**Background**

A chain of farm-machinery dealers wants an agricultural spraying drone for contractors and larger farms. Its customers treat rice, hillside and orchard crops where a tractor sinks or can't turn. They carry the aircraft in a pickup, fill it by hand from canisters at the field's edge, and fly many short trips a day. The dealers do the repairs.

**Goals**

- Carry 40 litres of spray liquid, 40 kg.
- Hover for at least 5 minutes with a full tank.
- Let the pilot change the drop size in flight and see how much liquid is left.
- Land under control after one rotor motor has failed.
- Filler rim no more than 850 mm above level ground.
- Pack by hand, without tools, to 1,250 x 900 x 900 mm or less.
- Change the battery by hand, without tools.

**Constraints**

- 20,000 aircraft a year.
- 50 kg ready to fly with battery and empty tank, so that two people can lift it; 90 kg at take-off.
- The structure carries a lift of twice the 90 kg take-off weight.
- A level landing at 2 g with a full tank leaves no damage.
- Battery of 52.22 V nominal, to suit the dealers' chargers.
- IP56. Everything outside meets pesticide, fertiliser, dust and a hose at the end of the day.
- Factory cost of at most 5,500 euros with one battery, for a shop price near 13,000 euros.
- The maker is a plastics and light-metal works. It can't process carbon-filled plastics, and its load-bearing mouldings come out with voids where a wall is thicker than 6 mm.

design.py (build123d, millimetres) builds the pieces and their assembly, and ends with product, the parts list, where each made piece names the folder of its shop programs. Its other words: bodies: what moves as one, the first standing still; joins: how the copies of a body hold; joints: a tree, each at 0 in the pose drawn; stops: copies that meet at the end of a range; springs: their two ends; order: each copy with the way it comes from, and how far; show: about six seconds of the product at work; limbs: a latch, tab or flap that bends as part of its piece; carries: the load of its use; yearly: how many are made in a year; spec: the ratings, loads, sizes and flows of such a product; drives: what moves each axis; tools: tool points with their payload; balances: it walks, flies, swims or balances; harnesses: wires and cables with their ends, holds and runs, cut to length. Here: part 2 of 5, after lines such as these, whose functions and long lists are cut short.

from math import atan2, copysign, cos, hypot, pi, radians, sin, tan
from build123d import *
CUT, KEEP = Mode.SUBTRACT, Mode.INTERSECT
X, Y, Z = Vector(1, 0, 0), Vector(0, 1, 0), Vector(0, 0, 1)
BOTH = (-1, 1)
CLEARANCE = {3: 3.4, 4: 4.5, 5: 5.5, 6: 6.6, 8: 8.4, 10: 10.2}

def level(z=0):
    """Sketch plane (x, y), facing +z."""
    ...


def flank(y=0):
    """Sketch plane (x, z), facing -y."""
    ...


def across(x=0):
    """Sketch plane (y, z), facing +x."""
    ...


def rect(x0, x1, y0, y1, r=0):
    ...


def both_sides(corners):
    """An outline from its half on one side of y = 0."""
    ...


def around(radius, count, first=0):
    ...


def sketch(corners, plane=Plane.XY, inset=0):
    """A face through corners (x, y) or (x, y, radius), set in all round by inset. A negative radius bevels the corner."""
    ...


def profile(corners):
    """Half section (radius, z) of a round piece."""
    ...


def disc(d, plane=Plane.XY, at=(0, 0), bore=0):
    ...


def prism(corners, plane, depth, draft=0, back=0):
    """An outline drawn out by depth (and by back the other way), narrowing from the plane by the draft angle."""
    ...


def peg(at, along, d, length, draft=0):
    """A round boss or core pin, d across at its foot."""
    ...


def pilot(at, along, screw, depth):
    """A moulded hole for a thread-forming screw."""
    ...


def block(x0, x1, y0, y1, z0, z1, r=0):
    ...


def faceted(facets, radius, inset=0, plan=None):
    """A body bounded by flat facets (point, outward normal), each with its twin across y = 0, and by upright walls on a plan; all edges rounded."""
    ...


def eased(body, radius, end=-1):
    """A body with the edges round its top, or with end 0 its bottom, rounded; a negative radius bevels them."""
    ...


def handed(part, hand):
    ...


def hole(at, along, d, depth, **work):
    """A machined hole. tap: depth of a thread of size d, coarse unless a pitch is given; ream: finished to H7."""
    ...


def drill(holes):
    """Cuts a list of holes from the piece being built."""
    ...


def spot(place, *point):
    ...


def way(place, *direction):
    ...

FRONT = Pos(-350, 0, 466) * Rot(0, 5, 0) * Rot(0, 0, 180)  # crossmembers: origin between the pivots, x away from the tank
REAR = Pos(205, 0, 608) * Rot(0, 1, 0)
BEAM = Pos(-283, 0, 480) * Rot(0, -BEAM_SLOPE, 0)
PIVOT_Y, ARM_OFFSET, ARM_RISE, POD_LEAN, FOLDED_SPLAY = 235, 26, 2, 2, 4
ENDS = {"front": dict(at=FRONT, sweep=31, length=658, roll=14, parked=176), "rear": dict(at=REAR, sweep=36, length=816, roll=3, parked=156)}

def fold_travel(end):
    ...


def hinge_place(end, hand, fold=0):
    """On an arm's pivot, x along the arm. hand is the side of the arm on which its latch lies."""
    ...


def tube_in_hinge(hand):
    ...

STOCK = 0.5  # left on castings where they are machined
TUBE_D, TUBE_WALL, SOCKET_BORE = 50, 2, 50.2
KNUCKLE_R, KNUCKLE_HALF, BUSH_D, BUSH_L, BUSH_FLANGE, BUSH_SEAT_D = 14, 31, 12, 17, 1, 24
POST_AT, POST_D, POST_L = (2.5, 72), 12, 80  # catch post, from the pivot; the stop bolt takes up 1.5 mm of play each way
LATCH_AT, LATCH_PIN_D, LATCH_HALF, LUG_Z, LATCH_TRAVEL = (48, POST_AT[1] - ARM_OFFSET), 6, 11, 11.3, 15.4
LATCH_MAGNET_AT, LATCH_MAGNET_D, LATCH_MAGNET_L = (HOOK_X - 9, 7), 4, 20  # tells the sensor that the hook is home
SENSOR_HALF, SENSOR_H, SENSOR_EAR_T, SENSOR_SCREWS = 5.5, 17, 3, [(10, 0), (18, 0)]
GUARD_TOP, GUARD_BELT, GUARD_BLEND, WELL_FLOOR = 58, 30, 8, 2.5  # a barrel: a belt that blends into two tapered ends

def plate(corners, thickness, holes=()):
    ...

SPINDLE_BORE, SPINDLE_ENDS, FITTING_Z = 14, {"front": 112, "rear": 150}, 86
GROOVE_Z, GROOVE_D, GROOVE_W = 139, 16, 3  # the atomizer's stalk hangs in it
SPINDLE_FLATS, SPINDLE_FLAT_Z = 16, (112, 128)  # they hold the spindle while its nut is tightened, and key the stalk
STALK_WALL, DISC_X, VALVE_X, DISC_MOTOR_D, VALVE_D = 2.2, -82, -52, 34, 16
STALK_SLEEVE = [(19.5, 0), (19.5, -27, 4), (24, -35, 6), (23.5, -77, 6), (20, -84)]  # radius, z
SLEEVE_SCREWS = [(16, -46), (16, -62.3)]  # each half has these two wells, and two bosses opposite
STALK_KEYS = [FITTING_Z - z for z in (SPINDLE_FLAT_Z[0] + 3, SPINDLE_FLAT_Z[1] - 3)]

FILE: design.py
STALK_GROOVE_Z, STALK_GRIPS, STALK_BUSH_D = FITTING_Z - GROOVE_Z - GROOVE_W / 2, (-4.5, -11.5), 23  # two ribs squeeze a rubber bush by a fifth
TENON_HALF, TENON_TOP, TENON_RIBS, RIB_HALF = 13, -67.5, (-71, -81.5), 1.1  # the arm's square tenon hangs by its flange in two ribs of the sleeve
STALK_NECK_D, STALK_NECK_Z, STALK_RINGS = 35, (-84.5, -111), (-91, -98, -105)
STALK_ARM = [(-11, -106, 6), (18, -106, 6), (15, -143, 20), (-38, -212, 6), (-106, -212, 6), (-106, -185, 6), (-79, -185, 6), (-14, -116, 6)]  # x, z
STALK_HALF, STALK_BEVEL = 18, 4
HEAD_TOP, HEAD_ROOF, HEAD_TAB_T = -212, 2, 3
HEAD_TIERS = [(HEAD_TOP, 39.5, -41, 16), (-232, 47, -30, 19.5), (-251, 55, -26, 23)]  # top of each step, the drum's diameter, the valve box's reach and half width
HEAD_FOOT, HEAD_SCREWS = -259, {DISC_X: 11, VALVE_X: 9.5}  # motor and valve hang under the roof, each on two screws this far off its axis
HEAD_TABS, STALK_SCREWS = [(-95, -202), (-66, -202)], [(3.5, -133), (-23, -176)]
HEAD_HOLES = [hole((x, -HEAD_TAB_T, z), Y, 3.1, 2 * HEAD_TAB_T) for x, z in HEAD_TABS]


def stalk_wells(spots, floor=WELL_FLOOR):
    return [p for x, z in spots for p in (peg((x, floor, z), Y, 6.2, 30, -1), peg((x, floor, z), -Y, 3.1, WELL_FLOOR))]


def sleeve_body(inset=0):
    outline = [(r - inset, z + inset * ((k == 0) - (k == len(STALK_SLEEVE) - 1)), *blend) for k, (r, z, *blend) in enumerate(STALK_SLEEVE)]
    return Rot(0, 0, -90) * Solid.revolve(profile([(0, outline[0][1]), *outline, (0, outline[-1][1])]), 360, Axis.Z)


def tenon(half, z0, z1, r=4):
    return prism([(-half, 0), (0.2 - half, -half, r), (half - 0.2, -half, r), (half, 0), (half - 0.2, half, r), (0.2 - half, half, r)], level(z0), z1 - z0)


def between_ribs(shape, z0, z1):
    """The part of a shape between two faces that narrow from the halves' joint."""
    return shape.intersect(prism(rect(-40, 40, z0, z1), flank(), 30, 0.6, 30)).solids()[0]


def make_stalk_clamp_half():
    """Two of these close round the spindle and the arm's tenon."""
    with BuildPart() as shell:
        add(sleeve_body())
        bosses = [peg((s * x, 0, z), Y, 9.2 if s > 0 else 6, 30, -1) for x, z in SLEEVE_SCREWS for s in BOTH]
        ribs = [prism(rect(-30, 30, z - RIB_HALF, z + RIB_HALF), flank(), -30, -0.6) for z in (*STALK_GRIPS, STALK_GROOVE_Z, *TENON_RIBS)]
        ribs += [prism(rect(-9, 9, z - RIB_HALF, z + RIB_HALF), flank(SPINDLE_FLATS / 2), -20, -0.8) for z in STALK_KEYS]
        add(sleeve_body(STALK_WALL).cut(*ribs, *bosses), mode=CUT)
        split(bisect_by=flank(), keep=Keep.BOTTOM)
        add([peg((0, 0, -1), -Z, STALK_BUSH_D - 1, 14), peg((0, 0, STALK_GROOVE_Z + 3), -Z, GROOVE_D, 6), tenon(TENON_HALF, TENON_RIBS[1] - 3, TENON_RIBS[0] + 2)], mode=CUT)
        add(stalk_wells(SLEEVE_SCREWS) + [pilot((-x, 0, z), Y, 2.9, 14.5) for x, z in SLEEVE_SCREWS], mode=CUT)
    return shell.part


def stalk_body(inset=0):
    """The cranked arm, a box with bevelled edges, under its round neck and tenon."""
    with BuildPart() as arm:
        steps = [(STALK_HALF - inset, STALK_BEVEL + 0.4 * inset), (STALK_HALF - STALK_BEVEL - 0.4 * inset, inset + 0.3), (0, inset)]
        loft([sketch(STALK_ARM, flank(y), edge) for y, edge in steps + [(-y, edge) for y, edge in steps[1::-1]]], ruled=True)
        top, foot = STALK_NECK_Z
        add(between_ribs(peg((0, 0, 0), -Z, STALK_NECK_D - 2 * inset, 200), foot + inset, top - inset))
        add(between_ribs(tenon(TENON_HALF - inset, foot, 0, 4 - inset), top - 4, TENON_TOP + inset))
    return arm.part


def stalk_mouth():
    """The opening over the head's roof."""
    return prism(rect(-100, -44, HEAD_TOP - 1, HEAD_TOP + 4), flank(-1), -15.2, 4)


def arm_wells():
    return stalk_wells(STALK_SCREWS) + stalk_wells(HEAD_TABS, WELL_FLOOR + HEAD_TAB_T / 2)


def stalk(hand):
    with BuildPart() as shell:
        seats = [(x, 0, z) for x, z in STALK_SCREWS] + [(x, HEAD_TAB_T / 2, z) for x, z in HEAD_TABS]
        add([stalk_body(), between_ribs(tenon(TENON_HALF + 2, -100, 0, 6), TENON_RIBS[0] + RIB_HALF, TENON_TOP)])
        r = STALK_NECK_D / 2
        add([Solid.revolve(profile([(r - 1, z - 1.6), (r + 0.9, z - 0.8), (r + 0.9, z + 0.8), (r - 1, z + 1.6)]), 360, Axis.Z) for z in STALK_RINGS])
        add([stalk_body(STALK_WALL).cut(*[peg(p, Y, 9.6 if hand > 0 else 6, 30, -1) for p in seats]), stalk_mouth()], mode=CUT)
        split(bisect_by=flank(), keep=Keep.BOTTOM)
        add(arm_wells() if hand > 0 else [pilot(p, Y, 2.9, STALK_HALF - 1.6 - p[1]) for p in seats], mode=CUT)
    return handed(shell.part, hand)


def make_stalk_half_a():
    return stalk(1)


def make_stalk_half_b():
    return stalk(-1)


def head_body(inset=0):
    with BuildPart() as tiers:
        for top, d, reach, half in HEAD_TIERS:
            depth = top - inset - HEAD_FOOT
            for step in (peg((DISC_X, 0, top - inset), -Z, d - 2 * inset, depth, -1), prism(rect(DISC_X, reach - inset, inset - half, half - inset, 6 - inset), level(top - inset), -depth, -1)):
                add(eased(step, -0.7 if inset else 3))
    return tiers.part


def make_atomizer_head(machined=True):
    """A stepped bell over the disc's motor and the valve; the arm's halves clamp its two tabs."""
    with BuildPart() as head:
        add(head_body())
        add(head_body(HEAD_ROOF), mode=CUT)
        add([prism(rect(x - 3.8, x + 3.8, -HEAD_TAB_T / 2 - 0.07, HEAD_TAB_T / 2 + 0.07), level(HEAD_TOP), z + 5 - HEAD_TOP, 0.5) for x, z in HEAD_TABS])
        add([peg((x, s * y, HEAD_TOP), -Z, CLEARANCE[3] if s else 10, HEAD_ROOF) for x, y in HEAD_SCREWS.items() for s in (-1, 0, 1)], mode=CUT)
        if machined:
            drill(HEAD_HOLES)
    return head.part


DISC_D, DISC_Z, DISC_T, DISC_RIB_H, DISC_RIBS, DISC_SHAFT_D, DISC_HUB_H = 90, -276, 2, 4, 30, 5, 12


def make_spray_disc():
    with BuildPart() as spinner:
        revolve(profile([(1.7, 0), (DISC_D / 2, 0), (DISC_D / 2 - 0.1, DISC_T), (5.4, DISC_T, 1), (5, DISC_HUB_H), (1.7, DISC_HUB_H)]))
        rib = prism(rect(34, DISC_D / 2 - 0.6, -0.7, 0.7), level(DISC_T), DISC_RIB_H, 2)
        add([Rot(0, 0, 360 / DISC_RIBS * k) * rib for k in range(DISC_RIBS)])
        add(flatted_shaft(3, DISC_HUB_H, DISC_SHAFT_D + 0.02, 0.6), mode=CUT)
    return spinner.part


def flatted_shaft(z0, z1, d, draft=0):
    return peg((0, 0, z0), Z, d, z1 - z0, -draft).cut(prism(rect(d / 2 - 0.5, d, -d, d), level(z0), z1 - z0, draft))


def make_spray_disc_ring():
    with BuildPart() as ring:
        revolve(profile([(35, 0), (DISC_D / 2, 0), (DISC_D / 2 - 0.1, 1.8), (36.6, 1.8, 0.8), (35.6, 7), (33.8, 7)]))
    return ring.part


DISC_MOTOR_Z = (-260, HEAD_TOP - HEAD_ROOF)


def make_disc_motor():
    with BuildPart() as motor:
        low, high, r = *DISC_MOTOR_Z, DISC_MOTOR_D / 2
        revolve(profile([(2.55, low), (r, low), (r, high, 2), (0, high), (0, low + 25), (2.55, low + 25)]))
        add([peg((0, s * HEAD_SCREWS[DISC_X], high), -Z, 3, 7.5) for s in BOTH], mode=CUT)
    return motor.part


def make_disc_motor_shaft():
    with BuildPart() as shaft:
        add(flatted_shaft(3, DISC_HUB_H, DISC_SHAFT_D))
        add(peg((0, 0, DISC_HUB_H), Z, DISC_SHAFT_D, DISC_MOTOR_Z[0] + 25 - DISC_Z - DISC_HUB_H))
        add(peg((0, 0, 3), Z, 3, 8), mode=CUT)
    return shaft.part


VALVE_TOP = HEAD_TOP - HEAD_ROOF


def make_drip_valve():
    with BuildPart() as valve:
        r, tip = VALVE_D / 2, DISC_Z + 6
        add(block(-r + 1, r - 1, -13, 13, VALVE_TOP - 10, VALVE_TOP, 4))
        add([peg((0, s * HEAD_SCREWS[VALVE_X], VALVE_TOP), -Z, 3 if s else 7, 7.5 if s else 10) for s in (-1, 0, 1)], mode=CUT)
        revolve(profile([(2, tip), (3, tip), (3, -261), (r, -259), (r, VALVE_TOP, 1), (3.5, VALVE_TOP), (3.5, -255), (2, -258)]))
    return valve.part


# ---------------------------------------------------------------- frame

BEAM_Y, BEAM_W, BEAM_H, BEAM_WALL, BEAM_R = 170, 40, 60, 2.5, 3
WEB_X, WEB_T, FLANGE_X, CHANNEL_HALF, FLANGE_T, WEB_END = -22, 8, 78, 31.5, 5.5, 192  # web and flange thickness
FORK_PLAY, FORK_FROM, FORK_DEPTH, FORK_RUN_OUT = 0.08, 218, 48, 7  # the fork is milled out of the extrusion, to the knuckle's height and this play
FORK_HALF = KNUCKLE_HALF + BUSH_FLANGE + FORK_PLAY / 2
FORK_TOP, CROSS_HALF = CHANNEL_HALF + FLANGE_T, PIVOT_Y + 22
_flange = [(WEB_X + WEB_T, CHANNEL_HALF, 0), (FLANGE_X, CHANNEL_HALF, 1), (FLANGE_X, FORK_TOP, 1), (WEB_X, FORK_TOP, 1)]
CROSS_SECTION = [(x, -z, r) for x, z, r in _flange[::-1]] + _flange
FORK_OUTLINE = [(WEB_X - 2, PIVOT_Y + 8), (WEB_X + 12, CROSS_HALF, 16), (16, CROSS_HALF, 20), (FLANGE_X + 2, 213)]
WEB_NOTCH_R, CABLE_WAY_D = 7, 25
PLUG_L, PLUG_PLAY, PLUG_SCREW_Y, PLUG_SCREW_Z, PLUG_SIDE_SCREW = 46, 0.15, 9, 20, 34
PLUG_SECTION = rect(*(s * (size / 2 - BEAM_WALL - PLUG_PLAY) for size in (BEAM_W, BEAM_H) for s in BOTH), 2)
PLUG_VOID = rect(-13, 13, -12.5, 12.5, 6)
LEG_Y, SOCKET_SCREWS, SOCKET_T = {"front": 165, "rear": 195}, [(x, s * 22) for x in (-10, 26) for s in BOTH], 5
BAR_Y, BLOCK_SCREWS, TRAY_SCREWS = 35, [(0, s * 16) for s in BOTH], [(69, s * 95) for s in BOTH]
UPPER_WELLS = {"front": [(50, s * 158) for s in BOTH], "rear": [(52, s * 120) for s in BOTH]}
LOWER_WELLS = [(66, s * 122) for s in BOTH]
RADAR_PLATE_SCREWS = [(x, s * 35) for x in (20, 60) for s in BOTH]
CELL_SCREWS = (42, 56)  # from the cell's loaded end
CRADLE_AT, CRADLE_SCREWS = 155, (36, 60)
GUIDE_X, GUIDE_Z, GUIDE_SCREWS = 109, 585, [(a * 25, b * 7) for a in BOTH for b in BOTH]
CELL_AT, CELL_LEAD_X, FRONT_LEAD_Y, FRONT_LEAD_Z = 286, 368, 118, 14  # the leads' holes
HOSE_CLIP = (293, -22)
BLOCK_T, BAR_T, RIVET_NUT_D = 12, 4, 7
DATA_D = 10  # the battery's data contacts, between the blades
SOCKET_X = WEB_X + WEB_T + BLOCK_T + BAR_T / 2
SOCKET_COLLAR_SCREWS = [(SOCKET_X, s * 60) for s in BOTH]


def beam_end(end):
    """Where the beam's middle meets a crossmember's web, the web's outward normal in the beam's frame, and the way into the beam."""
    web = BEAM.inverse() * ENDS[end]["at"]
    point, normal = spot(web, WEB_X, 0, 0), way(web, 1, 0, 0)
    return point.dot(normal) / normal.X, normal, -copysign(1, normal.X)


def plug_holes(end):
    _, normal, inward = beam_end(end)
    drift = -1.5 * normal.Z
    face = [hole((-(z - drift) * normal.Z / normal.X, y, z - drift), -normal, 6, 15, tap=13.5) for y in (-PLUG_SCREW_Y, PLUG_SCREW_Y) for z in (-PLUG_SCREW_Z, PLUG_SCREW_Z)]
    side = [hole((inward * PLUG_SIDE_SCREW, PLUG_SECTION[0][0], s * PLUG_SCREW_Z), Y, 6, 40, tap=37) for s in BOTH]
    return face, side


def plug_section():
    return sketch(PLUG_SECTION, across()).cut(sketch(PLUG_VOID, across())).face()


def beam_plug(end):
    with BuildPart() as plug:
        _, normal, _ = beam_end(end)
        extrude(plug_section(), PLUG_L, both=True)
        split(bisect_by=Plane((0, 0, 0), z_dir=normal), keep=Keep.BOTTOM)
        drill(sum(plug_holes(end), []))
    return plug.part


def make_front_beam_plug():
    return beam_plug("front")


def make_rear_beam_plug():
    return beam_plug("rear")


def hand_of(end, side):
    """The hand of the arm on that side of the aircraft (-1: left)."""
    return side if end == "front" else -side


def cradle_place(end, side):
    """On the beam's outer face, abreast of the folded arm: z outward, y toward the beam's middle."""
    hand = hand_of(end, side)
    tube = hinge_place(end, hand, fold_travel(end)) * tube_in_hinge(hand)
    centre, along = spot(tube, CRADLE_AT, 0, 0), way(tube, 1, 0, 0)
    foot = Vector(centre.X, side * (BEAM_Y + BEAM_W / 2), centre.Z)
    return Plane(foot, x_dir=Vector(along.X, 0, along.Z) * -side, z_dir=Y * side).location, abs(centre.Y - foot.Y)


def guide_place(side):
    return Plane((GUIDE_X, side * (BEAM_Y - BEAM_W / 2), GUIDE_Z), x_dir=X * side, z_dir=Y * -side).location


def guide_screws(side):
    return [(x, y) for x, y in GUIDE_SCREWS if x * y * side > 0]


def beam_nuts(side):
    """The places of the rivet nuts, by the outward normal of the beam's face."""
    own, out = (BEAM * Pos(0, side * BEAM_Y)).inverse(), Y * side
    return [(out, [spot(own * cradle_place(end, side)[0], 0, y, 0) for end in ENDS for y in CRADLE_SCREWS] + [(HOSE_CLIP[0], side * BEAM_W / 2, HOSE_CLIP[1])]),
            (-out, [spot(own * guide_place(side), x, y, 0) for x, y in guide_screws(side)]), (Z, [(CELL_AT + x, 0, BEAM_H / 2) for x in CELL_SCREWS])]


def beam_holes(side):
    plugs = [hole((beam_end(end)[0] + h["at"].X, side * BEAM_W / 2, h["at"].Z), Y * -side, CLEARANCE[6], 4) for end in ENDS for h in plug_holes(end)[1]]
    nuts = [hole(at, -out, RIVET_NUT_D, 4, countersink=RIVET_NUT_D + 0.8) for out, points in beam_nuts(side) for at in points]
    return plugs + nuts + [hole((CELL_LEAD_X, 0, BEAM_H / 2), -Z, 8, 4)]


def side_beam(side):
    with BuildPart() as beam:
        section = rect(-BEAM_W / 2, BEAM_W / 2, -BEAM_H / 2, BEAM_H / 2, BEAM_R)
        extrude(sketch(section, across()), 600, both=True)
        extrude(sketch(section, across(), BEAM_WALL), 600, both=True, mode=CUT)
        for end in ENDS:
            x, normal, _ = beam_end(end)
            split(bisect_by=Plane((x, 0, 0), z_dir=normal), keep=Keep.BOTTOM)
        drill(beam_holes(side))
    return beam.part


def make_left_beam():
    return side_beam(-1)


def make_right_beam():
    return side_beam(1)


def plug_place(end, side):
    return BEAM * Pos(beam_end(end)[0], side * BEAM_Y)


def fork_holes(end):
    """The pivots and the catch posts, each through both flanges."""
    own = ENDS[end]["at"].inverse()
    return [[hole(spot(own * hinge_place(end, hand), x, hand * y, FORK_TOP), -Z, d, 2 * FORK_TOP + 2, ream=True) for hand in BOTH] for (x, y), d in (((0, 0), 10), (POST_AT, POST_D))]


def sensor_place(end, hand):
    """In a crossmember's frame: on the lower flange, under the shut latch's magnet, x toward the middle."""
    magnet = spot(ENDS[end]["at"].inverse() * hinge_place(end, hand) * tube_in_hinge(hand), LATCH_AT[0] + LATCH_MAGNET_AT[0], hand * (LATCH_AT[1] + LATCH_MAGNET_AT[1]), -LATCH_HALF)
    return Pos(round(magnet.X), round(magnet.Y), -CHANNEL_HALF) * Rot(0, 0, 90 * hand)


def crossmember_holes(end):
    own, web = ENDS[end]["at"].inverse(), WEB_T + 1
    holes = [hole(spot(own * plug_place(end, side), *h["at"]), X, CLEARANCE[6], web) for side in BOTH for h in plug_holes(end)[0]]
    holes += [hole((own * plug_place(end, side)).position, X, CABLE_WAY_D, web) for side in BOTH]
    holes += [hole((WEB_X, y, z), X, 4, WEB_T + 4, tap=WEB_T + 2) for y, z in BLOCK_SCREWS]
    holes += [hole(spot(sensor_place(end, hand), x, y, -FLANGE_T), Z, 3, 9, tap=7) for hand in BOTH for x, y in SENSOR_SCREWS]
    holes += [hole((x, s * LEG_Y[end] + y, -FORK_TOP), Z, 5, 9, tap=7) for x, y in SOCKET_SCREWS for s in BOTH]
    holes += [hole((x, y, s * FORK_TOP), Z * -s, 3.3, FLANGE_T + 1) for x, y in TRAY_SCREWS for s in BOTH]
    holes += [hole((x, y, -FORK_TOP), Z, 4, 9, tap=7) for x, y in LOWER_WELLS]
    holes += [hole((x, y, FORK_TOP), -Z, 4, 9, tap=7) for x, y in UPPER_WELLS[end] + (RADAR_PLATE_SCREWS if end == "front" else SOCKET_COLLAR_SCREWS)]
    if end == "front":
        return holes + [hole(spot(own * FRONT_CELL, *p), X, 5, WEB_T + 4, tap=WEB_T + 2) for p in BRACKET_SCREWS] + [hole((WEB_X, FRONT_LEAD_Y, FRONT_LEAD_Z), X, 8, web)]
    return holes + [hole((SOCKET_X, s * BAR_Y, FORK_TOP), -Z, CABLE_WAY_D, FLANGE_T + 1) for s in BOTH] + [hole((SOCKET_X, 0, FORK_TOP), -Z, DATA_D + 1, FLANGE_T + 1)]


def crossmember(end):
    with BuildPart() as member:
        extrude(sketch(CROSS_SECTION, flank()), CROSS_HALF + 1, both=True)
        extrude(sketch(FORK_OUTLINE + [(c[0], -c[1], *c[2:]) for c in FORK_OUTLINE[::-1]]), 50, both=True, mode=KEEP)
        add([prism(rect(s * WEB_END, s * 300, -CHANNEL_HALF, CHANNEL_HALF, WEB_NOTCH_R), across(WEB_X - 1), WEB_T + 2) for s in BOTH], mode=CUT)
        add([prism(rect(s * FORK_FROM, s * 300, -FORK_HALF, FORK_HALF, FORK_RUN_OUT), across(WEB_X), FORK_DEPTH) for s in BOTH], mode=CUT)
        drill(sum(fork_holes(end), crossmember_holes(end)))
    return member.part


def make_front_crossmember():
    return crossmember("front")


def make_rear_crossmember():
    return crossmember("rear")


CRADLE_W, CRADLE_WALL = 30, 2.5
CRADLE_REACH = round(cradle_place("front", -1)[1] - 1, 1)


def cradle_wells():
    return [p for y in CRADLE_SCREWS for p in (peg((0, y, 4), Z, 10.5, 110, -0.8), peg((0, y, 0), Z, CLEARANCE[5], 5))]


def cradle_outline(r=TUBE_D / 2, reach=CRADLE_REACH):
    return [(12, 0), (72, 0), (71, 14, 4), (r + 6.5, reach - 22, 10), (r + 5.5, reach + 14, 1), (r + 2.5, reach + 14, 1), (r + 0.2, reach - r, r + 0.5), (-r - 0.2, reach - r, r + 0.5),
            (-r - 2.5, reach + 14, 1), (-r - 5.5, reach + 14, 1), (-r - 3.2, reach - r - 3, r + 3), (2, reach - r - 3.5)]


def cradle_room(r=TUBE_D / 2, reach=CRADLE_REACH, t=CRADLE_WALL):
    room = prism([(-2, -1), (72 - t, -1), (71 - t, 13, 2), (r + 3, reach - 22.5), (r + 2.6, reach - 13), (-2, reach - 13)], across(-20), 40).cut(peg((-30, 0, reach), X, 2 * r + 6, 60))
    return room.intersect(prism(rect(t - CRADLE_W / 2, CRADLE_W / 2 - t, -80, 100), level(-1), 120, 1)).solids()[0]


def make_arm_cradle():
    with BuildPart() as cradle:
        add(prism(cradle_outline(), across(-20), 40))
        add(prism(rect(-CRADLE_W / 2, CRADLE_W / 2, -80, 100), level(), 120, 1), mode=KEEP)
        add(cradle_room().cut(*[peg((0, y, 0), Z, 15, 90, -0.8) for y in CRADLE_SCREWS]), mode=CUT)
        add(cradle_wells(), mode=CUT)
    return cradle.part


# ---------------------------------------------------------------- landing gear

SKID_D, SKID_WALL, SKID_BEND, BRACE_D, BRACE_WALL = 25, 2, 56, 18, 1.5
LEG_TOP = {"front": 10, "rear": 0}  # where a leg's axis meets its crossmember
SKID_CORNERS = [(-397, LEG_Y["front"], 95), (-400, 288, SKID_D / 2), (-280, 288, SKID_D / 2), (-163, 222, 117), (118, 222, 117), (215, 272, SKID_D / 2), (388, 272, SKID_D / 2), (396, LEG_Y["rear"], 172)]
BRACE_Z = {"front": 176, "rear": 222}
LEG_SEAT, LEG_BOLT, SLEEVE_L, SLEEVE_OD = 14, 48, 68, 33


def leg_top(end):
    return spot(ENDS[end]["at"], LEG_TOP[end], 0, -FORK_TOP) + Y * LEG_Y[end]


def leg_way(end):
    return (Vector(SKID_CORNERS[0 if end == "front" else -1]) - leg_top(end)).normalized()


def skid_path(side):
    corners = [leg_top("front") + leg_way("front") * LEG_SEAT, *map(Vector, SKID_CORNERS), leg_top("rear") + leg_way("rear") * LEG_SEAT]
    return [Vector(p.X, side * p.Y, p.Z) for p in corners]


def leg_place(end, side):
    """On the leg's axis at the crossmember, z down the leg."""
    top = leg_top(end)
    return Plane((top.X, side * top.Y, top.Z), x_dir=Y.cross(leg_way(end)), z_dir=leg_way(end)).location


def skid_holes(side):
    return [hole(spot(leg_place(end, side), -SKID_D / 2, 0, LEG_BOLT), way(leg_place(end, side), 1, 0, 0), CLEARANCE[5], SKID_D + 1) for end in ENDS]


def skid(side):
    with BuildPart() as tube:
        with BuildLine() as path:
            FilletPolyline(*skid_path(side), radius=SKID_BEND)
        sweep(disc(SKID_D, Plane(leg_place("front", side)).offset(LEG_SEAT), bore=SKID_D - 2 * SKID_WALL), path.wire())
        drill(skid_holes(side))
    return tube.part


def make_left_skid():
    return skid(-1)


def make_right_skid():
    return skid(1)


def socket_flange(end):
    """The crossmember's underside, seen from the leg."""
    own = ENDS[end]["at"]
    return leg_place(end, 1).inverse() * Pos(0, LEG_Y[end]) * own * Pos(0, 0, -FORK_TOP)


BOLT_FLAT, SOCKET_FOOT = 17.5, rect(WEB_X, 36, -28, 28, 6)
LEG_GUSSET = [(-42, 0), (-39.5, -4.3), (14, -56), (14, 0)]
LEG_BORE = SKID_D + 0.3  # takes drawn, anodised tube; the leg is bonded in and cross-bolted
LEG_SOCKET_BORE = [(LEG_BORE / 2 + 0.8, SLEEVE_L), (LEG_BORE / 2, SLEEVE_L - 1.5), (LEG_BORE / 2, LEG_SEAT), (10, LEG_SEAT)]


def socket_holes(end):
    flange = socket_flange(end)
    return [hole((-BOLT_FLAT, 0, LEG_BOLT), X, CLEARANCE[5], 2 * BOLT_FLAT + 1),
            *[hole(spot(flange, x, y, 0), way(flange, 0, 0, -1), CLEARANCE[5], SOCKET_T + 1) for x, y in SOCKET_SCREWS]]


def leg_socket(end, machined=True):
    with BuildPart() as socket:
        flange = socket_flange(end)
        add(peg((0, 0, -20), Z, SLEEVE_OD + 1.6, SLEEVE_L + 20, 0.7))
        rib = BOLT_FLAT + (LEG_BOLT + 15) * tan(radians(0.7))
        add(prism(rect(-rib, rib, -6.5, 6.5, 2), level(-20), LEG_BOLT + 29, 0.7))
        split(bisect_by=Plane(flange).offset(-1), keep=Keep.BOTTOM)
        if end == "rear":
            add((flange * prism(LEG_GUSSET, flank(10), 20)).intersect(prism(rect(0, 80, -3.5, 3.5), level(-30), 100, 0.7)).solids())
        foot = sketch(SOCKET_FOOT, Plane(flange))
        drop = SOCKET_T / abs(way(flange, 0, 0, 1).Z)
        loft([foot, Pos(0, 0, drop) * sketch(SOCKET_FOOT, Plane(flange), 0.25)], ruled=True)
        add(peg((0, 0, SLEEVE_L), -Z, SKID_D - STOCK, SLEEVE_L - LEG_SEAT, 1), mode=CUT)
        add(peg((0, 0, LEG_SEAT), -Z, 22, 35, 1.5), mode=CUT)
        if machined:
            revolve(profile([*LEG_SOCKET_BORE, (LEG_SOCKET_BORE[-1][0], SLEEVE_L)]), mode=CUT)
            drill(socket_holes(end))
    return socket.part


def make_front_leg_socket():
    return leg_socket("front")


def make_rear_leg_socket():
    return leg_socket("rear")


BRACE_HALF = {end: y - SKID_D / 2 - 0.1 for end, y in LEG_Y.items()}
TEE_HALF, TEE_REACH, TEE_GAP, TEE_EAR = 22, 44, 0.3, 4.3
TEE_SCREWS = [(24, s * 16.5) for s in BOTH] + [(-20.5, 0)]


def leg_brace(end):
    with BuildPart() as brace:
        extrude(disc(BRACE_D, bore=BRACE_D - 2 * BRACE_WALL), BRACE_HALF[end], both=True)
    return brace.part


def make_front_leg_brace():
    return leg_brace("front")


def make_rear_leg_brace():
    return leg_brace("rear")


def tee_seats():
    return [peg((0, -60, 0), Y, SKID_D, 120), peg((0, 0, 0), X, BRACE_D, 80)]


def brace_clamp(threaded):
    """Half a tee: the leg runs along y, the brace along +x."""
    with BuildPart() as tee:
        add([peg((0, -30, 0), Y, SKID_D + 6, 60), peg((0, 0, 0), X, BRACE_D + 6, 60), block(-40, 60, -30, 30, 0, TEE_EAR)])
        if threaded:
            add([peg((x, y, 1), Z, 8, 10, 1) for x, y in TEE_SCREWS])
        add(prism([(-26, -7, 4), (-15.5, -TEE_HALF, 2), (29, -TEE_HALF, 5), (TEE_REACH, -12, 2), (TEE_REACH, 12, 2), (29, TEE_HALF, 5), (-15.5, TEE_HALF, 2), (-26, 7, 4)], level(TEE_GAP), 18, 1.5), mode=KEEP)
        add(tee_seats() + [pilot((x, y, 11), -Z, 3.5, 11) if threaded else peg((x, y, 0), Z, 3.8, 11, -1) for x, y in TEE_SCREWS], mode=CUT)
    return tee.part


def make_brace_clamp_a():
    return brace_clamp(False)


def make_brace_clamp_b():
    return brace_clamp(True)


# ---------------------------------------------------------------- power bars

BAR_W, BAR_STUDS, BLADE_TOP = 20, [13.6 * (k - 1.5) for k in range(4)], 62
BAR_HOLES = [(0, y, CLEARANCE[6]) for y in BAR_STUDS]
BARS = {"front": rect(-BAR_W / 2, BAR_W / 2, -30, 30, 2), "rear": rect(-BAR_W / 2, BAR_W / 2, -30, BLADE_TOP, 3)}
BLOCK_HALF, PLUS_BAR = (48, 30), {"front": 1, "rear": -1}
INSERT_D, INSERT_L, INSERT_FLANGE_D, INSERT_FLANGE_T = 8.5, 10, 11, 1  # lug, bar and flange are clamped metal to metal
SPRING_WASHER_T, FUSE_TAB_T, FUSE_END = 1.2, 0.8, 38


def make_front_power_bar():
    return plate(BARS["front"], BAR_T, BAR_HOLES)


def make_battery_blade():
    return plate(BARS["rear"], BAR_T, BAR_HOLES)


def make_terminal_block():
    with BuildPart() as insulator:
        x, y = BLOCK_HALF
        add(prism(rect(-x, x, -y, y, 3), level(), 3, 2))
        add([prism(rect(s * BAR_Y - 1.1, s * BAR_Y + 1.1, -28, 28), level(3), BLOCK_T - INSERT_FLANGE_T - 3, 1) for s in BOTH])
        add([peg((s * BAR_Y, y, 3), Z, 13, BLOCK_T - INSERT_FLANGE_T - 3, 1) for s in BOTH for y in BAR_STUDS])
        add([peg((s * BAR_Y, y, BLOCK_T), -Z, INSERT_D + 0.02, INSERT_L + 0.2, 0.55) for s in BOTH for y in BAR_STUDS], mode=CUT)
        add([peg((x, y, 0), Z, CLEARANCE[4], 3) for x, y in BLOCK_SCREWS], mode=CUT)
    return insulator.part


def make_terminal_insert():
    with BuildPart() as insert:
        revolve(profile([(3, 0), (INSERT_FLANGE_D / 2, 0), (INSERT_FLANGE_D / 2, -INSERT_FLANGE_T), (INSERT_D / 2, -INSERT_FLANGE_T), (INSERT_D / 2, -INSERT_L), (3, -INSERT_L)]))
    return insert.part


def make_terminal_screw():
    with BuildPart() as screw:
        add([Pos(0, 0, SPRING_WASHER_T) * standard("Button screw M6x14"), peg((0, 0, 0), Z, 12, SPRING_WASHER_T)])
    return screw.part


def make_feed_fuse():
    """Its tab lies under a terminal screw at the origin, and its lead leaves along +x."""
    with BuildPart() as fuse:
        add([block(-6, 14, -6, 6, 0, FUSE_TAB_T, 3), block(12, FUSE_END, -6, 6, -6, FUSE_TAB_T, 1.5)])
        extrude(disc(CLEARANCE[6]), FUSE_TAB_T, mode=CUT)
    return fuse.part


COLLAR_T, COLLAR_HALF = 3, (15, 67)


def make_battery_socket():
    with BuildPart() as collar:
        x, y = COLLAR_HALF
        add(prism(rect(-x, x, -y, y, 5), level(), COLLAR_T, 2))
        for s in BOTH:
            add(prism(rect(-4.5, 4.5, s * BAR_Y - 12, s * BAR_Y + 12, 3), level(), -FLANGE_T, 1))
            add(block(-BAR_T / 2 - 0.1, BAR_T / 2 + 0.1, s * BAR_Y - BAR_W / 2 - 0.1, s * BAR_Y + BAR_W / 2 + 0.1, 0, COLLAR_T), mode=CUT)
            add(prism(rect(-BAR_T / 2 - 0.1, BAR_T / 2 + 0.1, s * BAR_Y - BAR_W / 2 - 0.1, s * BAR_Y + BAR_W / 2 + 0.1), level(), -FLANGE_T, -1), mode=CUT)
        add([peg((0, y, 0), Z, CLEARANCE[4], COLLAR_T) for _, y in SOCKET_COLLAR_SCREWS] + [peg((0, 0, 0), Z, DATA_D - 0.05, COLLAR_T, 0.6)], mode=CUT)
    return collar.part


def make_battery_data_contacts():
    with BuildPart() as contacts:
        reach = BATTERY.position.Z + TUB_H - spot(REAR, SOCKET_X, 0, FORK_TOP).Z
        add([peg((0, 0, -FLANGE_T), Z, DATA_D, FLANGE_T + COLLAR_T + 1), *[peg((0, s * 2.5, 0), Z, 1.5, reach) for s in BOTH]])
    return contacts.part


# ---------------------------------------------------------------- tank, in the aircraft's frame

TANK_WALL, TANK_R, CREASE_R, TANK_BACK, TANK_TOP, FLOOR_SLOPE = 3, 14, 3, 6, 705, 17  # the mean wall, which is blown thinner in the corners
NECK_AT, NECK_D, NECK_TOP, NECK_MOUTH = (-132, -126), 106, 738, 98
LUGS, LUG_DROP, LUG_OUT = 4, 11, 2.5  # the cap's bayonet
SHOULDER, WAIST = 38, 141  # the underside of the wide part, above the beams' middle; the half width between the beams, which the weighed tank clears by 6
FLOOR = Pos(-140, 0, 222) * Rot(0, -FLOOR_SLOPE, 0)
SHOULDER_R, BELLY_R = 28, 18
TANK_PLAN = both_sides([(TANK_BACK + 1, 217), (-256, 217, 170), (-334, 160)])  # the front corners sweep in to make way for the rotors
TANK_ROOF = [((0, 0, 400), -Z), ((0, 0, TANK_TOP), Z), ((-150, 0, TANK_TOP), (-0.48, 0, 1)), ((-150, 217, 672), (-0.5, 0.8, 1))]
TANK_LOWER = [(spot(BEAM, 0, 0, SHOULDER + 40), way(BEAM, 0, 0, 1)), ((TANK_BACK, 0, 0), X), ((-294, 0, 500), (-1, 0, 0.1)), (FLOOR.position, way(FLOOR, 0, 0, -1)), ((-140, 0, 222), (-0.16, 0, -1)),
              ((-135, WAIST, 0), (-0.03, 1, 0)), ((-112, 146, 335), (0.22, 1, -0.06)), ((-135, 146, 268), (-0.1, 1, -0.8))]
CELL_NOTCH_X, CELL_NOTCH_Y, CELL_NOTCH_FOOT, CELL_NOTCH_Z = -45, 128, 552, 628
PANEL, PANEL_FLOOR, PANEL_BANK = [(-226, 324), (-150, 342), (-112, 456), (-232, 428)], 132.5, 0.6  # a wide recess (x, z) stiffens each flank
SUMP_AT, DRAIN_AT, DRAIN_D = 100, -64, 22
DRAIN_FACE, DRAIN_THREAD, DRAIN_PITCH, DRAIN_PLUG_L, STRAINER_D = -56, 32, 1.5, 10, 26
SUMP = FLOOR * Pos(SUMP_AT, 0)


def creases(part):
    """The edges at which a body's faces meet at an angle."""
    sides = {}
    for face in part.faces():
        for edge in face.edges():
            sides.setdefault(edge, []).append(face)
    return [edge for edge, faces in sides.items() if len(faces) == 2 and faces[0].normal_at(edge @ 0.5).get_angle(faces[1].normal_at(edge @ 0.5)) > 3]

def tank_body(inset=0):
    with BuildPart() as body:
        add(faceted(TANK_ROOF, SHOULDER_R, inset, TANK_PLAN))
        split(bisect_by=Plane(BEAM).offset(SHOULDER + inset))
        fillet(creases(body.part), TANK_R - inset)
        add([faceted(TANK_LOWER, BELLY_R, inset), peg((*NECK_AT, 640), Z, NECK_D - 2 * inset, NECK_TOP - 600)])
        fillet(creases(body.part), CREASE_R + inset)
        for s in BOTH:
            notch = [((CELL_NOTCH_X, 0, 0), -X), ((0, 0, CELL_NOTCH_Z), way(BEAM, -0.02, 0, 1)), ((0, 220 - CELL_NOTCH_Y, 0), Y), ((100, 0, 0), X), ((0, 0, CELL_NOTCH_FOOT), -Z)]
            add(Pos(0, s * 220) * faceted(notch, 8, -inset), mode=CUT)
            banks = [((x0, 30, z0), Vector(z1 - z0, 0, x0 - x1).normalized() * PANEL_BANK + Y) for (x0, z0), (x1, z1) in zip(PANEL, PANEL[1:] + PANEL[:1])]
            add(Pos(0, s * (PANEL_FLOOR + 30)) * faceted([((0, 30, 0), Y), *banks], BELLY_R, -inset), mode=CUT)
        fillet([edge for edge in creases(body.part) if edge.center().Z < TANK_TOP], 5.5 - inset)
    return body.part


def neck_lugs():
    """Each has a ramp at both ends, which draws the cap down on its gasket."""
    low = NECK_TOP - LUG_DROP
    lug = prism([(-16.5, low + 1.2), (-6.5, low), (6.5, low), (16.5, low + 1.2), (16.5, low + 3), (-16.5, low + 3)], across(), 70).intersect(ring(NECK_D + 2 * LUG_OUT, NECK_D - 1, low, low + 3)).solids()[0]
    return [Pos(*NECK_AT) * Rot(0, 0, 360 / LUGS * k) * lug for k in range(LUGS)]


TANK_HOLES = [hole(spot(SUMP, DRAIN_AT, 0, 0), way(SUMP, 0, 0, 1), DRAIN_D, 6)]


def make_tank():
    with BuildPart() as tank:
        add([tank_body(), *neck_lugs()])
        add(tank_body(TANK_WALL), mode=CUT)
        r, z = NECK_D / 2 - TANK_WALL, NECK_TOP - LUG_DROP + 1.5
        dent = Solid.revolve(profile([(r - 0.1, z - 2.7), (r + 0.5, z), (r - 0.1, z + 2.7)]), 30, Axis.Z)  # the blown wall follows each lug
        add([Pos(*NECK_AT) * Rot(0, 0, 360 / LUGS * k - 15) * dent for k in range(LUGS)], mode=CUT)
        split(bisect_by=level(NECK_TOP), keep=Keep.BOTTOM)
        drill(TANK_HOLES)
    return tank.part


CAP_D, CAP_BORE, CAP_SKIRT, CAP_T, CAP_GRIPS = 117, 112, 27, 3, 8
CAP_BELT, CAP_BELT_R, CAP_GRIP_R, CAP_DOME_R, CAP_HORN_TOP = -16, 64, 68, 46.5, 20  # a rounded, lugged belt stands out round the skirt
CAP_SPIGOT_D, STRETCH_FIT = 90, 0.98  # soft rings are made this much under size
CAP_GASKET_D, CAP_GASKET_BORE, CAP_GASKET_T, CAP_SQUEEZE = NECK_D, STRETCH_FIT * CAP_SPIGOT_D, 6, 1.6  # closed-cell EPDM sponge
VENT_Z, VENT_STEM_D = (11, 13.5), 3
CAP_LUG_Z = -LUG_DROP - CAP_GASKET_T + CAP_SQUEEZE


def cap_windows():
    """The pins that form the bayonet lugs come through the top, outside the gasket."""
    band = Solid.revolve(profile([(NECK_D / 2 + 0.3, CAP_LUG_Z), (CAP_BORE / 2 + 0.3, CAP_LUG_Z), (CAP_BORE / 2 + 0.5, CAP_T + 1), (NECK_D / 2 + 0.1, CAP_T + 1)]), 360, Axis.Z)
    return [Rot(0, 0, 360 / LUGS * k) * band.intersect(prism(rect(0, 70, -10, 10), level(CAP_LUG_Z), 20, -1)).solids()[0] for k in range(LUGS)]


def cap_swells(inset=0):
    """The dome with its horns, and the belt with its grips; with an inset, their hollows."""
    dome = Solid.revolve(profile([(0, 0), (CAP_DOME_R - 1.6 * inset, 0), (CAP_DOME_R - 9 - 0.6 * inset, VENT_Z[1] - inset, 12 - inset), (0, VENT_Z[1] - inset)]), 360, Axis.Z)
    horn = eased(prism(rect(22 + inset, 43 - inset, inset - 9, 9 - inset, 8 - inset), level(), CAP_HORN_TOP - inset, 6), 5 - inset)
    wall = 0.8 * inset
    grip = eased(prism(rect(CAP_BORE / 2 - 10, CAP_GRIP_R - wall, wall - 11, 11 - wall, 8 - wall), level(CAP_BELT), -CAP_BELT - wall, 3), 6.5 - wall)
    belt = eased(peg((0, 0, CAP_BELT), Z, 2 * (CAP_BELT_R - wall), CAP_T - inset - CAP_BELT, 3), 8 - wall).fuse(*[Rot(0, 0, 360 / CAP_GRIPS * k) * grip for k in range(CAP_GRIPS)])
    return [dome, belt.cut(peg((0, 0, CAP_BELT), Z, CAP_D + 0.4 if inset else CAP_BORE + 0.6, 22, -0.6)), *[Rot(0, 0, 360 / LUGS * k) * horn for k in range(LUGS)]]


def make_filler_cap():
    with BuildPart() as cap:
        r, spigot = CAP_D / 2, CAP_SPIGOT_D / 2
        revolve(profile([(CAP_BORE / 2 + 0.3, -CAP_SKIRT), (r - 0.7, -CAP_SKIRT), (r - 0.1, 0.6 - CAP_SKIRT), (r + 0.2, CAP_BELT), (r, CAP_T, 4), (spigot - 4, CAP_T), (spigot - 4, 0),
                         (spigot - 1.8, 0), (spigot - 1.7, -2.9), (spigot, -2.9), (spigot, 0), (CAP_BORE / 2, 0)]))
        add(cap_swells())
        add(cap_swells(VENT_Z[1] - VENT_Z[0]), mode=CUT)
        stop = prism([(50.9, 16.4), (54.7, 16.4), (53.9, 18.9), (50.1, 18.9)], level(), CAP_LUG_Z, 0.6)
        lug = prism(rect(0, 70, -9, 9), level(CAP_LUG_Z), -3, 2).intersect(ring(CAP_BORE + 1, NECK_D + 0.8, CAP_LUG_Z - 3, CAP_LUG_Z)).solids()[0]
        add([Rot(0, 0, 360 / LUGS * k) * feature for k in range(LUGS) for feature in (lug, stop)])
        add(cap_windows() + [peg((0, 0, VENT_Z[0]), Z, VENT_STEM_D, 3)] + [peg((x, y, VENT_Z[0]), Z, 3.5, 3) for x, y in around(5.5, 4)], mode=CUT)
    return cap.part


def make_vent_valve():
    with BuildPart() as valve:
        low, high, r = *VENT_Z, VENT_STEM_D / 2
        revolve(profile([(0, low - 2), (9, low - 0.5), (9, low), (r, low), (r, high), (r + 0.6, high), (0.8, high + 2.5), (0, high + 2.5)]))
    return valve.part


def make_cap_gasket():
    return ring(CAP_GASKET_D, CAP_GASKET_BORE, 0, CAP_GASKET_T)


def make_filler_strainer():
    with BuildPart() as basket:
        r = NECK_MOUTH / 2
        revolve(profile([(0, -70), (r - 10, -70), (r, -4), (r, 0), (r + 2.5, 0), (r + 2.5, 0.3), (r - 2, 0.3), (r - 2, -4), (r - 10.8, -69.2), (0, -69.2)]))
        add([Rot(0, 0, 15 * k) * block(30, r + 1, -3, 3, -64, -10) for k in range(24)], mode=CUT)
    return basket.part


def make_outlet_strainer():
    """A mesh tube under the tank's outlet. It holds the dirt inside, and comes out downward with the drain plug."""
    with BuildPart() as mesh:
        add(ring(STRAINER_D, STRAINER_D - 3, DRAIN_FACE + 2, 0))
        add([Rot(0, 0, 45 * k) * block(5, STRAINER_D, -3.5, 3.5, DRAIN_FACE + DRAIN_PLUG_L + 3, -4) for k in range(8)], mode=CUT)
    return mesh.part


def make_drain_plug():
    with BuildPart() as plug:
        r, seat = DRAIN_THREAD / 2, STRAINER_D / 2 - 0.03
        revolve(profile([(0, -4), (20.5, -4, 1), (20.5, 0), (r + 2.6, 0), (r + 2.6, -1.55), (r, -1.55), (r, DRAIN_PLUG_L), (seat, DRAIN_PLUG_L), (seat, 2), (0, 2)]))
        add(block(-18, 18, -2, 2, -14, -4, 1.5))
    return plug.part


CELL_W, CELL_H, FRONT_CELL_W, TANK_PIN_D, TANK_PIN_Z = 22, 20, 16, 6, 11


def cell_beam(width):
    """A bending beam that weighs along z: x from the loaded end to the fixed one, z up from its seat."""
    with BuildPart() as cell:
        add(prism([(-10, 1.5), (34, 1.5), (34, 0), (64, 0), (64, CELL_H), (-10, CELL_H)], flank(width / 2), width))
        add(prism(rect(10, 30, 5.5, 16, 5), flank(width / 2), width), mode=CUT)
        add([peg((x, 0, 0), Z, CLEARANCE[5], CELL_H) for x in CELL_SCREWS], mode=CUT)
    return cell.part


def make_load_cell():
    with BuildPart() as cell:
        add(cell_beam(CELL_W))
        add(peg((0, -CELL_W / 2, TANK_PIN_Z), Y, TANK_PIN_D, CELL_W), mode=CUT)
    return cell.part


FRONT_CELL_AT = (-23, -20, 10)  # square to the beams, so that all three cells weigh along one direction
FRONT_CELL = BEAM * Pos(FRONT_CELL_AT) * Rot(0, 0, -90)


def make_front_load_cell():
    """With a stud and a flat pad under the tank's shoulder."""
    with BuildPart() as cell:
        top, half = SHOULDER - FRONT_CELL_AT[2], FRONT_CELL_W / 2
        add([cell_beam(FRONT_CELL_W), peg((0, 0, CELL_H), Z, 12, top - CELL_H), block(-25, 25, -half, half + 3, top - 5, top, 3)])
    return cell.part


BRACKET_X, BRACKET_T, BRACKET_DROP = (34, 64), 8, 32
WEB_AFT, WEB_DOWN = (way(FRONT_CELL.inverse() * FRONT, *axis) for axis in (-X, -Z))
BRACKET_HEEL = Y * (spot(FRONT_CELL.inverse() * FRONT, WEB_X, 0, 0).dot(WEB_AFT) / WEB_AFT.Y)
BRACKET_SCREWS = [BRACKET_HEEL + WEB_DOWN * (BRACKET_DROP - 9) + X * x for x in (BRACKET_X[0] + 6, BRACKET_X[1] - 6)]
BRACKET_HOLES = [hole((x, 0, 0), -Z, 5, BRACKET_T + 4, tap=BRACKET_T + 2) for x in CELL_SCREWS] + [hole(p, WEB_AFT, CLEARANCE[5], BRACKET_T + 1) for p in BRACKET_SCREWS]


def bracket_section():
    toe, nose = BRACKET_HEEL + WEB_DOWN * BRACKET_DROP, Y * (FRONT_CELL_W / 2)
    throat = BRACKET_HEEL + (WEB_AFT - Z) * (BRACKET_T / (1 - WEB_AFT.Z))
    corners = [(BRACKET_HEEL, 0.5), (nose, 0.5), (nose - WEB_DOWN * (BRACKET_T / WEB_DOWN.Z), 1), (throat, 3), (toe + WEB_AFT * BRACKET_T, 1), (toe, 0.5)]
    return sketch([(p.Y, p.Z, r) for p, r in corners], across(BRACKET_X[0]))


def make_load_cell_bracket():
    """An extruded angle on the front web, in the front cell's frame."""
    with BuildPart() as bracket:
        extrude(bracket_section(), BRACKET_X[1] - BRACKET_X[0], X)
        drill(BRACKET_HOLES)
    return bracket.part


def cell_place(side):
    return BEAM * Pos(CELL_AT, side * BEAM_Y, BEAM_H / 2)


def notch_roof():
    own = cell_place(1).inverse()
    return Plane(spot(own, 0, BEAM_Y, CELL_NOTCH_Z), z_dir=(-0.02, 0, 1))


FOOT_HALF, FOOT_PLAY, FOOT_CHEEK = 11, 1.5, 5.5  # the side play takes up the tank's swelling and tolerance
FOOT_Y = CELL_W / 2 + FOOT_PLAY + FOOT_CHEEK
TANK_PIN_L, PIN_GRIP, PIN_GROOVE_D, PIN_CLIP_T = 40, 36.3, 5, 0.5
FOOT_HOLES = [hole((0, -FOOT_Y, TANK_PIN_Z), Y, TANK_PIN_D + 0.2, 2 * FOOT_Y + 1)]


def make_tank_foot(machined=True):
    """A saddle over the load cell's free end, welded under the tank's shoulder."""
    with BuildPart() as foot:
        y = CELL_W / 2 + FOOT_PLAY
        add(prism(rect(-FOOT_HALF, FOOT_HALF, -FOOT_Y, FOOT_Y, 1), level(CELL_H + 4), 20, 0.6, CELL_H + 2))
        add(prism(rect(-20, 20, -y, y), level(CELL_H), -CELL_H, -0.6), mode=CUT)
        add(prism(rect(4 - FOOT_HALF, FOOT_HALF - 4, 4 - FOOT_Y, FOOT_Y - 4, 1), level(CELL_H + 4), 25, -1), mode=CUT)
        split(bisect_by=notch_roof(), keep=Keep.BOTTOM)
        if machined:
            drill(FOOT_HOLES)
    return foot.part


def make_tank_pin():
    """A clevis pin through both cheeks of a foot."""
    with BuildPart() as pin:
        r = TANK_PIN_D / 2 - 0.02
        revolve(profile([(0, -TANK_PIN_L), (r - 0.8, -TANK_PIN_L), (r, 1.5 - TANK_PIN_L), (r, 0), (5, 0), (5, 2, 0.8), (0, 2)]))
        add(ring(2 * TANK_PIN_D, PIN_GROOVE_D, -PIN_GRIP - PIN_CLIP_T - 0.1, -PIN_GRIP), mode=CUT)
    return pin.part


def make_pin_clip():
    with BuildPart() as clip:
        add(ring(13, PIN_GROOVE_D, -PIN_GRIP - PIN_CLIP_T, -PIN_GRIP))
        add(block(-2.1, 2.1, 0, 10, -TANK_PIN_L, 0), mode=CUT)
    return clip.part


# ---------------------------------------------------------------- sump and pumps: a pump's z runs outward from the sump, its outlet along +x

PUMP_DROP, PUMP_SEAT, OUTLET_ANGLE, EAR_R = 50, 32, 28, 33
PUMP_EARS = around(EAR_R, 3, 60)
SUMP_OUTLINE = [(-88, 0), (38, 0), (35, -76, 14), (-35, -76, 14), (-39, -46, 4), (-87, -46, 4)]
SUMP_HALF, SUMP_WALL = 20, 3
CASING_D, CHAMBER_D, CASING_FLOOR, CASING_H, CUP_T, CUP_TOP, PIN_D = 56, 47.6, 4, 16, 3, 38, 4
THRUST_Z, THRUST_D, THRUST_T, CARBON_D = 12.2, 8, 1.5, 7  # a boss on three spokes holds the pin's end and a ceramic ring, on which the impeller's carbon bush thrusts
OUTLET_Z, OUTLET_FACE, OUTLET_END, PIN_SEAT, PIN_L = 9, 39, 55, (31, CUP_TOP - 1.5), 28
HOUSING_Z, HOUSING_TOP, HOUSING_FLANGE, PUMP_MOTOR_D, PUMP_MOTOR_Z = CASING_H + CUP_T, 98, 4, 42, 52


def pump_place(side):
    return SUMP * Plane((0, side * PUMP_SEAT, -PUMP_DROP), x_dir=(cos(radians(OUTLET_ANGLE)), 0, sin(radians(OUTLET_ANGLE))), z_dir=Y * side).location


def sump_sides(inset=0):
    return prism(rect(-130, 80, inset - SUMP_HALF, SUMP_HALF - inset), level(), -120, 1)


def sump_body(inset=0):
    return Solid.extrude(sketch([(x, z + inset * (z == 0), *r) for x, z, *r in SUMP_OUTLINE], flank(-40), inset), Y * 80).intersect(sump_sides(inset)).solids()[0]


def sump_port(side):
    return peg((0, side * PUMP_SEAT, -PUMP_DROP), Y * -side, 18.6, 20, 0.6)


SUMP_HOLES = [hole((DRAIN_AT, 0, DRAIN_FACE), Z, DRAIN_THREAD, 20, tap=17, pitch=DRAIN_PITCH, flat=True)]


def make_sump(machined=True):
    with BuildPart() as sump:
        add([sump_body(), peg((DRAIN_AT, 0, DRAIN_FACE), Z, DRAIN_THREAD + 5.8, 11, -1)])
        for side in BOTH:
            seat = SUMP.inverse() * pump_place(side)
            add([seat * peg((x, y, 0), -Z, d, 14.5, -1) for x, y, d in [(0, 0, 26)] + [(x, y, 9) for x, y in PUMP_EARS]])
            add([sump_port(side), *[seat * pilot((x, y, 0), -Z, 4.2, 11) for x, y in PUMP_EARS]], mode=CUT)
        add([sump_body(SUMP_WALL), peg((DRAIN_AT, 0, DRAIN_FACE), Z, DRAIN_THREAD - 2.2, 16, -0.6)], mode=CUT)
        if machined:
            drill(SUMP_HOLES)
    return sump.part


def pump_ears(z, height, draft):
    return [Rot(0, 0, 60 + 120 * k) * prism([(24.5, -4.8), (EAR_R + 4.8, -4.8, 4.7), (EAR_R + 4.8, 4.8, 4.7), (24.5, 4.8)], level(z), height, draft) for k in range(3)]


def pump_passages():
    """Chamber, inlet and outlet."""
    return [peg((0, 0, CASING_H), -Z, CHAMBER_D, CASING_H - CASING_FLOOR, 1), peg((0, 0, 0), Z, 16, CASING_FLOOR, -1), peg((OUTLET_FACE, 0, OUTLET_Z), -X, 6.4, OUTLET_FACE - 20, 0.6)]


CASING_HOLES = [hole((OUTLET_FACE, 0, OUTLET_Z), -X, 10, 10, tap=8, pitch=1)]


def make_outlet_fitting():
    with BuildPart() as fitting:
        add([peg((0, 0, 0), -Z, 10, 7), peg((0, 0, 0), Z, 13.5, OUTLET_END - OUTLET_FACE), *hexagon(14, 1, 7).solids()])
        extrude(disc(6), 20, both=True, mode=CUT)
    return fitting.part


def make_thrust_ring():
    return ring(THRUST_D, PIN_D + 0.1, THRUST_Z - THRUST_T, THRUST_Z)


def make_pump_casing(machined=True):
    with BuildPart() as casing:
        add(peg((0, 0, 0), Z, CASING_D + 0.5, CASING_H, 0.8))
        add(pump_ears(0, CASING_H, 0.8))
        add(peg((20, 0, OUTLET_Z), X, 13.9, OUTLET_FACE - 20, 0.55))
        add(pump_passages(), mode=CUT)
        add([peg((0, 0, 0), Z, THRUST_D + 2.8, THRUST_Z - 0.3, 1), *[Rot(0, 0, 120 * k) * prism(rect(0, 9, -1.2, 1.2), level(), CASING_FLOOR, 2) for k in range(3)]])
        add([peg((0, 0, THRUST_Z), -Z, PIN_D + 0.15, 4.2, 0.6), peg((0, 0, THRUST_Z), -Z, THRUST_D - 0.04, THRUST_T, 0.6), peg((0, 0, 0), Z, 6, 6, 1)], mode=CUT)
        revolve(profile(rect(9.7, 12.4, 0, 1.55)), mode=CUT)
        revolve(profile(rect(24.85, 26.85, CASING_H - 1.15, CASING_H)), mode=CUT)
        add([peg((x, y, 0), Z, 4.5, CASING_H, -0.6) for x, y in PUMP_EARS] + [peg((x, y, 0), Z, 3, 12, 1) for x, y in around(27.2, 3, 60)], mode=CUT)
        if machined:
            drill(CASING_HOLES)
    return casing.part


def make_ceramic_pin():
    with BuildPart() as pin:
        add(flatted_shaft(*PIN_SEAT, PIN_D))
        add(ring(PIN_D, 0, PIN_SEAT[1] - PIN_L, PIN_SEAT[0]))
    return pin.part


def make_pump_cup():
    """Moulded round the flatted end of the ceramic pin."""
    with BuildPart() as cup:
        revolve(profile([(11.7, CASING_H), (CASING_D / 2, CASING_H), (CASING_D / 2 - 0.1, HOUSING_Z), (13.1, HOUSING_Z, 0.6), (12.8, CUP_TOP, 1.5), (0, CUP_TOP),
                         (0, PIN_SEAT[0]), (4, PIN_SEAT[0]), (4.2, PIN_SEAT[1]), (11.4, PIN_SEAT[1], 0.5)]))
        add(make_ceramic_pin(), mode=CUT)
        add(pump_ears(CASING_H, CUP_T, 2))
        add([peg((x, y, CASING_H), Z, 4.5, CUP_T) for x, y in PUMP_EARS], mode=CUT)
    return cup.part


IMPELLER_D, SHROUD_Z, IMPELLER_TOP, IMPELLER_VANES = 44, 12.5, 30.7, 6
IMPELLER_HOLES = [hole((0, 0, IMPELLER_TOP), -Z, CARBON_D, 20, ream=True)]
MAGNET_D, MAGNET_Z = 21, (16.5, 28.5)


def make_impeller_bush():
    return ring(CARBON_D + 0.05, PIN_D + 0.05, THRUST_Z + 0.02, IMPELLER_TOP)


def make_impeller_magnet():
    with BuildPart() as magnet:
        add(ring(MAGNET_D, 0, *MAGNET_Z))
        add(flatted_shaft(*MAGNET_Z, 10), mode=CUT)
    return magnet.part


def make_impeller(machined=True):
    """Moulded through its magnet, with a collar at each end of it."""
    with BuildPart() as impeller:
        revolve(profile([(1.7, SHROUD_Z), (IMPELLER_D / 2, SHROUD_Z), (IMPELLER_D / 2 - 0.1, 15), (MAGNET_D / 2 + 0.1, 15), (MAGNET_D / 2, MAGNET_Z[0]), (7, MAGNET_Z[1]), (6.9, IMPELLER_TOP), (1.9, IMPELLER_TOP)]))
        add(make_impeller_magnet(), mode=CUT)
        vane = prism([(8, 2), (14, 1, 8), (20.5, -4), (21.2, -2.4), (14.8, 2.8, 9), (8.3, 3.9)], level(SHROUD_Z), -7.8, 1)
        add([Rot(0, 0, 360 / IMPELLER_VANES * k) * vane for k in range(IMPELLER_VANES)])
        add([peg((x, y, SHROUD_Z), Z, 2.5, 3, -1) for x, y in around(12.8, 3, 40)], mode=CUT)  # balance holes
        if machined:
            drill(IMPELLER_HOLES)
    return impeller.part


HOUSING_HOLES = [hole((CASING_D / 2, 0, 70), -X, 8, 7)]
PUMP_MOTOR_SCREWS, HOUSING_WALL = [(0, s * 12.5) for s in BOTH], 2.2


def make_pump_housing(machined=True):
    with BuildPart() as housing:
        add(peg((0, 0, HOUSING_Z), Z, CASING_D, HOUSING_TOP - HOUSING_Z, 1))
        add(pump_ears(HOUSING_Z, HOUSING_FLANGE, 3))
        add(prism(rect(20, CASING_D / 2 + 0.5, -6, 6, 1), level(HOUSING_Z), 3, 1))  # gate pad
        add(peg((0, 0, HOUSING_Z), Z, CASING_D - 2 * HOUSING_WALL, HOUSING_TOP - HOUSING_Z - HOUSING_WALL, 1.1), mode=CUT)
        add([peg((x, y, HOUSING_TOP), -Z, 3.6, HOUSING_WALL, 3) for x, y in PUMP_MOTOR_SCREWS] + [peg((x, y, HOUSING_Z), Z, 4.5, HOUSING_FLANGE, -3) for x, y in PUMP_EARS], mode=CUT)
        if machined:
            drill(HOUSING_HOLES)
    return housing.part


BUMPER_R, BUMPER_H, BUMPER_GRIP = 35, 22, 16


def make_pump_bumper():
    """The ribbed eight-sided cap on the motor's end; z = 0 at its rim."""
    with BuildPart() as bumper:
        seat = STRETCH_FIT * (CASING_D - 2 * (HOUSING_TOP - BUMPER_GRIP - HOUSING_Z) * tan(radians(1)))
        add(prism([(x, y, 6) for x, y in around(BUMPER_R / cos(pi / 8), 8, 22.5)], level(), BUMPER_H, 3))
        add(peg((0, 0, 0), Z, seat, BUMPER_H - 2.5, 1), mode=CUT)
        pocket = prism([(29, -5), (27.6, -10.2), (31.6, -11.8), (31.6, 11.8), (27.6, 10.2), (29, 5)], level(BUMPER_H), 2.5 - BUMPER_H, 1)
        add([Rot(0, 0, 45 * k) * pocket for k in range(8)], mode=CUT)
    return bumper.part


def make_pump_motor():
    with BuildPart() as motor:
        top = HOUSING_TOP - HOUSING_WALL
        revolve(profile([(2.55, PUMP_MOTOR_Z), (PUMP_MOTOR_D / 2, PUMP_MOTOR_Z, 1), (PUMP_MOTOR_D / 2, top, 1), (0, top), (0, 80), (2.55, 80)]))
        add([peg((x, y, top), -Z, 3, 7) for x, y in PUMP_MOTOR_SCREWS], mode=CUT)
    return motor.part


def make_pump_drive_magnet():
    """The motor's shaft with the outer half of the magnetic coupling."""
    with BuildPart() as rotor:
        revolve(profile([(13.7, 20.5), (19, 20.5), (19, 43), (6, 43), (6, 50), (2.5, 50), (2.5, 80), (0, 80), (0, 40), (13.7, 40)]))
    return rotor.part


def ring(d, bore, z0, z1):
    with BuildPart() as tube:
        extrude(disc(d, level(z0), bore=bore), z1 - z0)
    return tube.part


# ---------------------------------------------------------------- behind the tank: z aft from its back wall, y up

BACK = Plane((TANK_BACK, 0, 360), x_dir=Y, z_dir=X).location
BACKPLATE_HALF, BACKPLATE_T, UNIT_SEAT = (96, 72), 3, 11
METER_Y, MODULE_Y, LEVEL_X = -25, 65, 76
UNIT_SCREWS = {"Flow meter": [(s * 60, METER_Y) for s in BOTH], "Tank module": [(s * 27, MODULE_Y) for s in BOTH], "Level meter": [(LEVEL_X + 10, y) for y in (8, 64)]}
COWL_SCREWS, COWL_BACK, COWL_WALL, COWL_SEAT, COWL_GROOVE = [(s * 86, -22) for s in BOTH], 32, 2.2, 24, 6
COWL_MODULE_GAP = 2  # the cowl is weighed with the tank and stays clear of the battery; the tank module stands in a window in its back
BRIDGE_X, BRIDGE_Y, BRIDGE_TOP = 74, -55, 7  # for the pump leads' ties
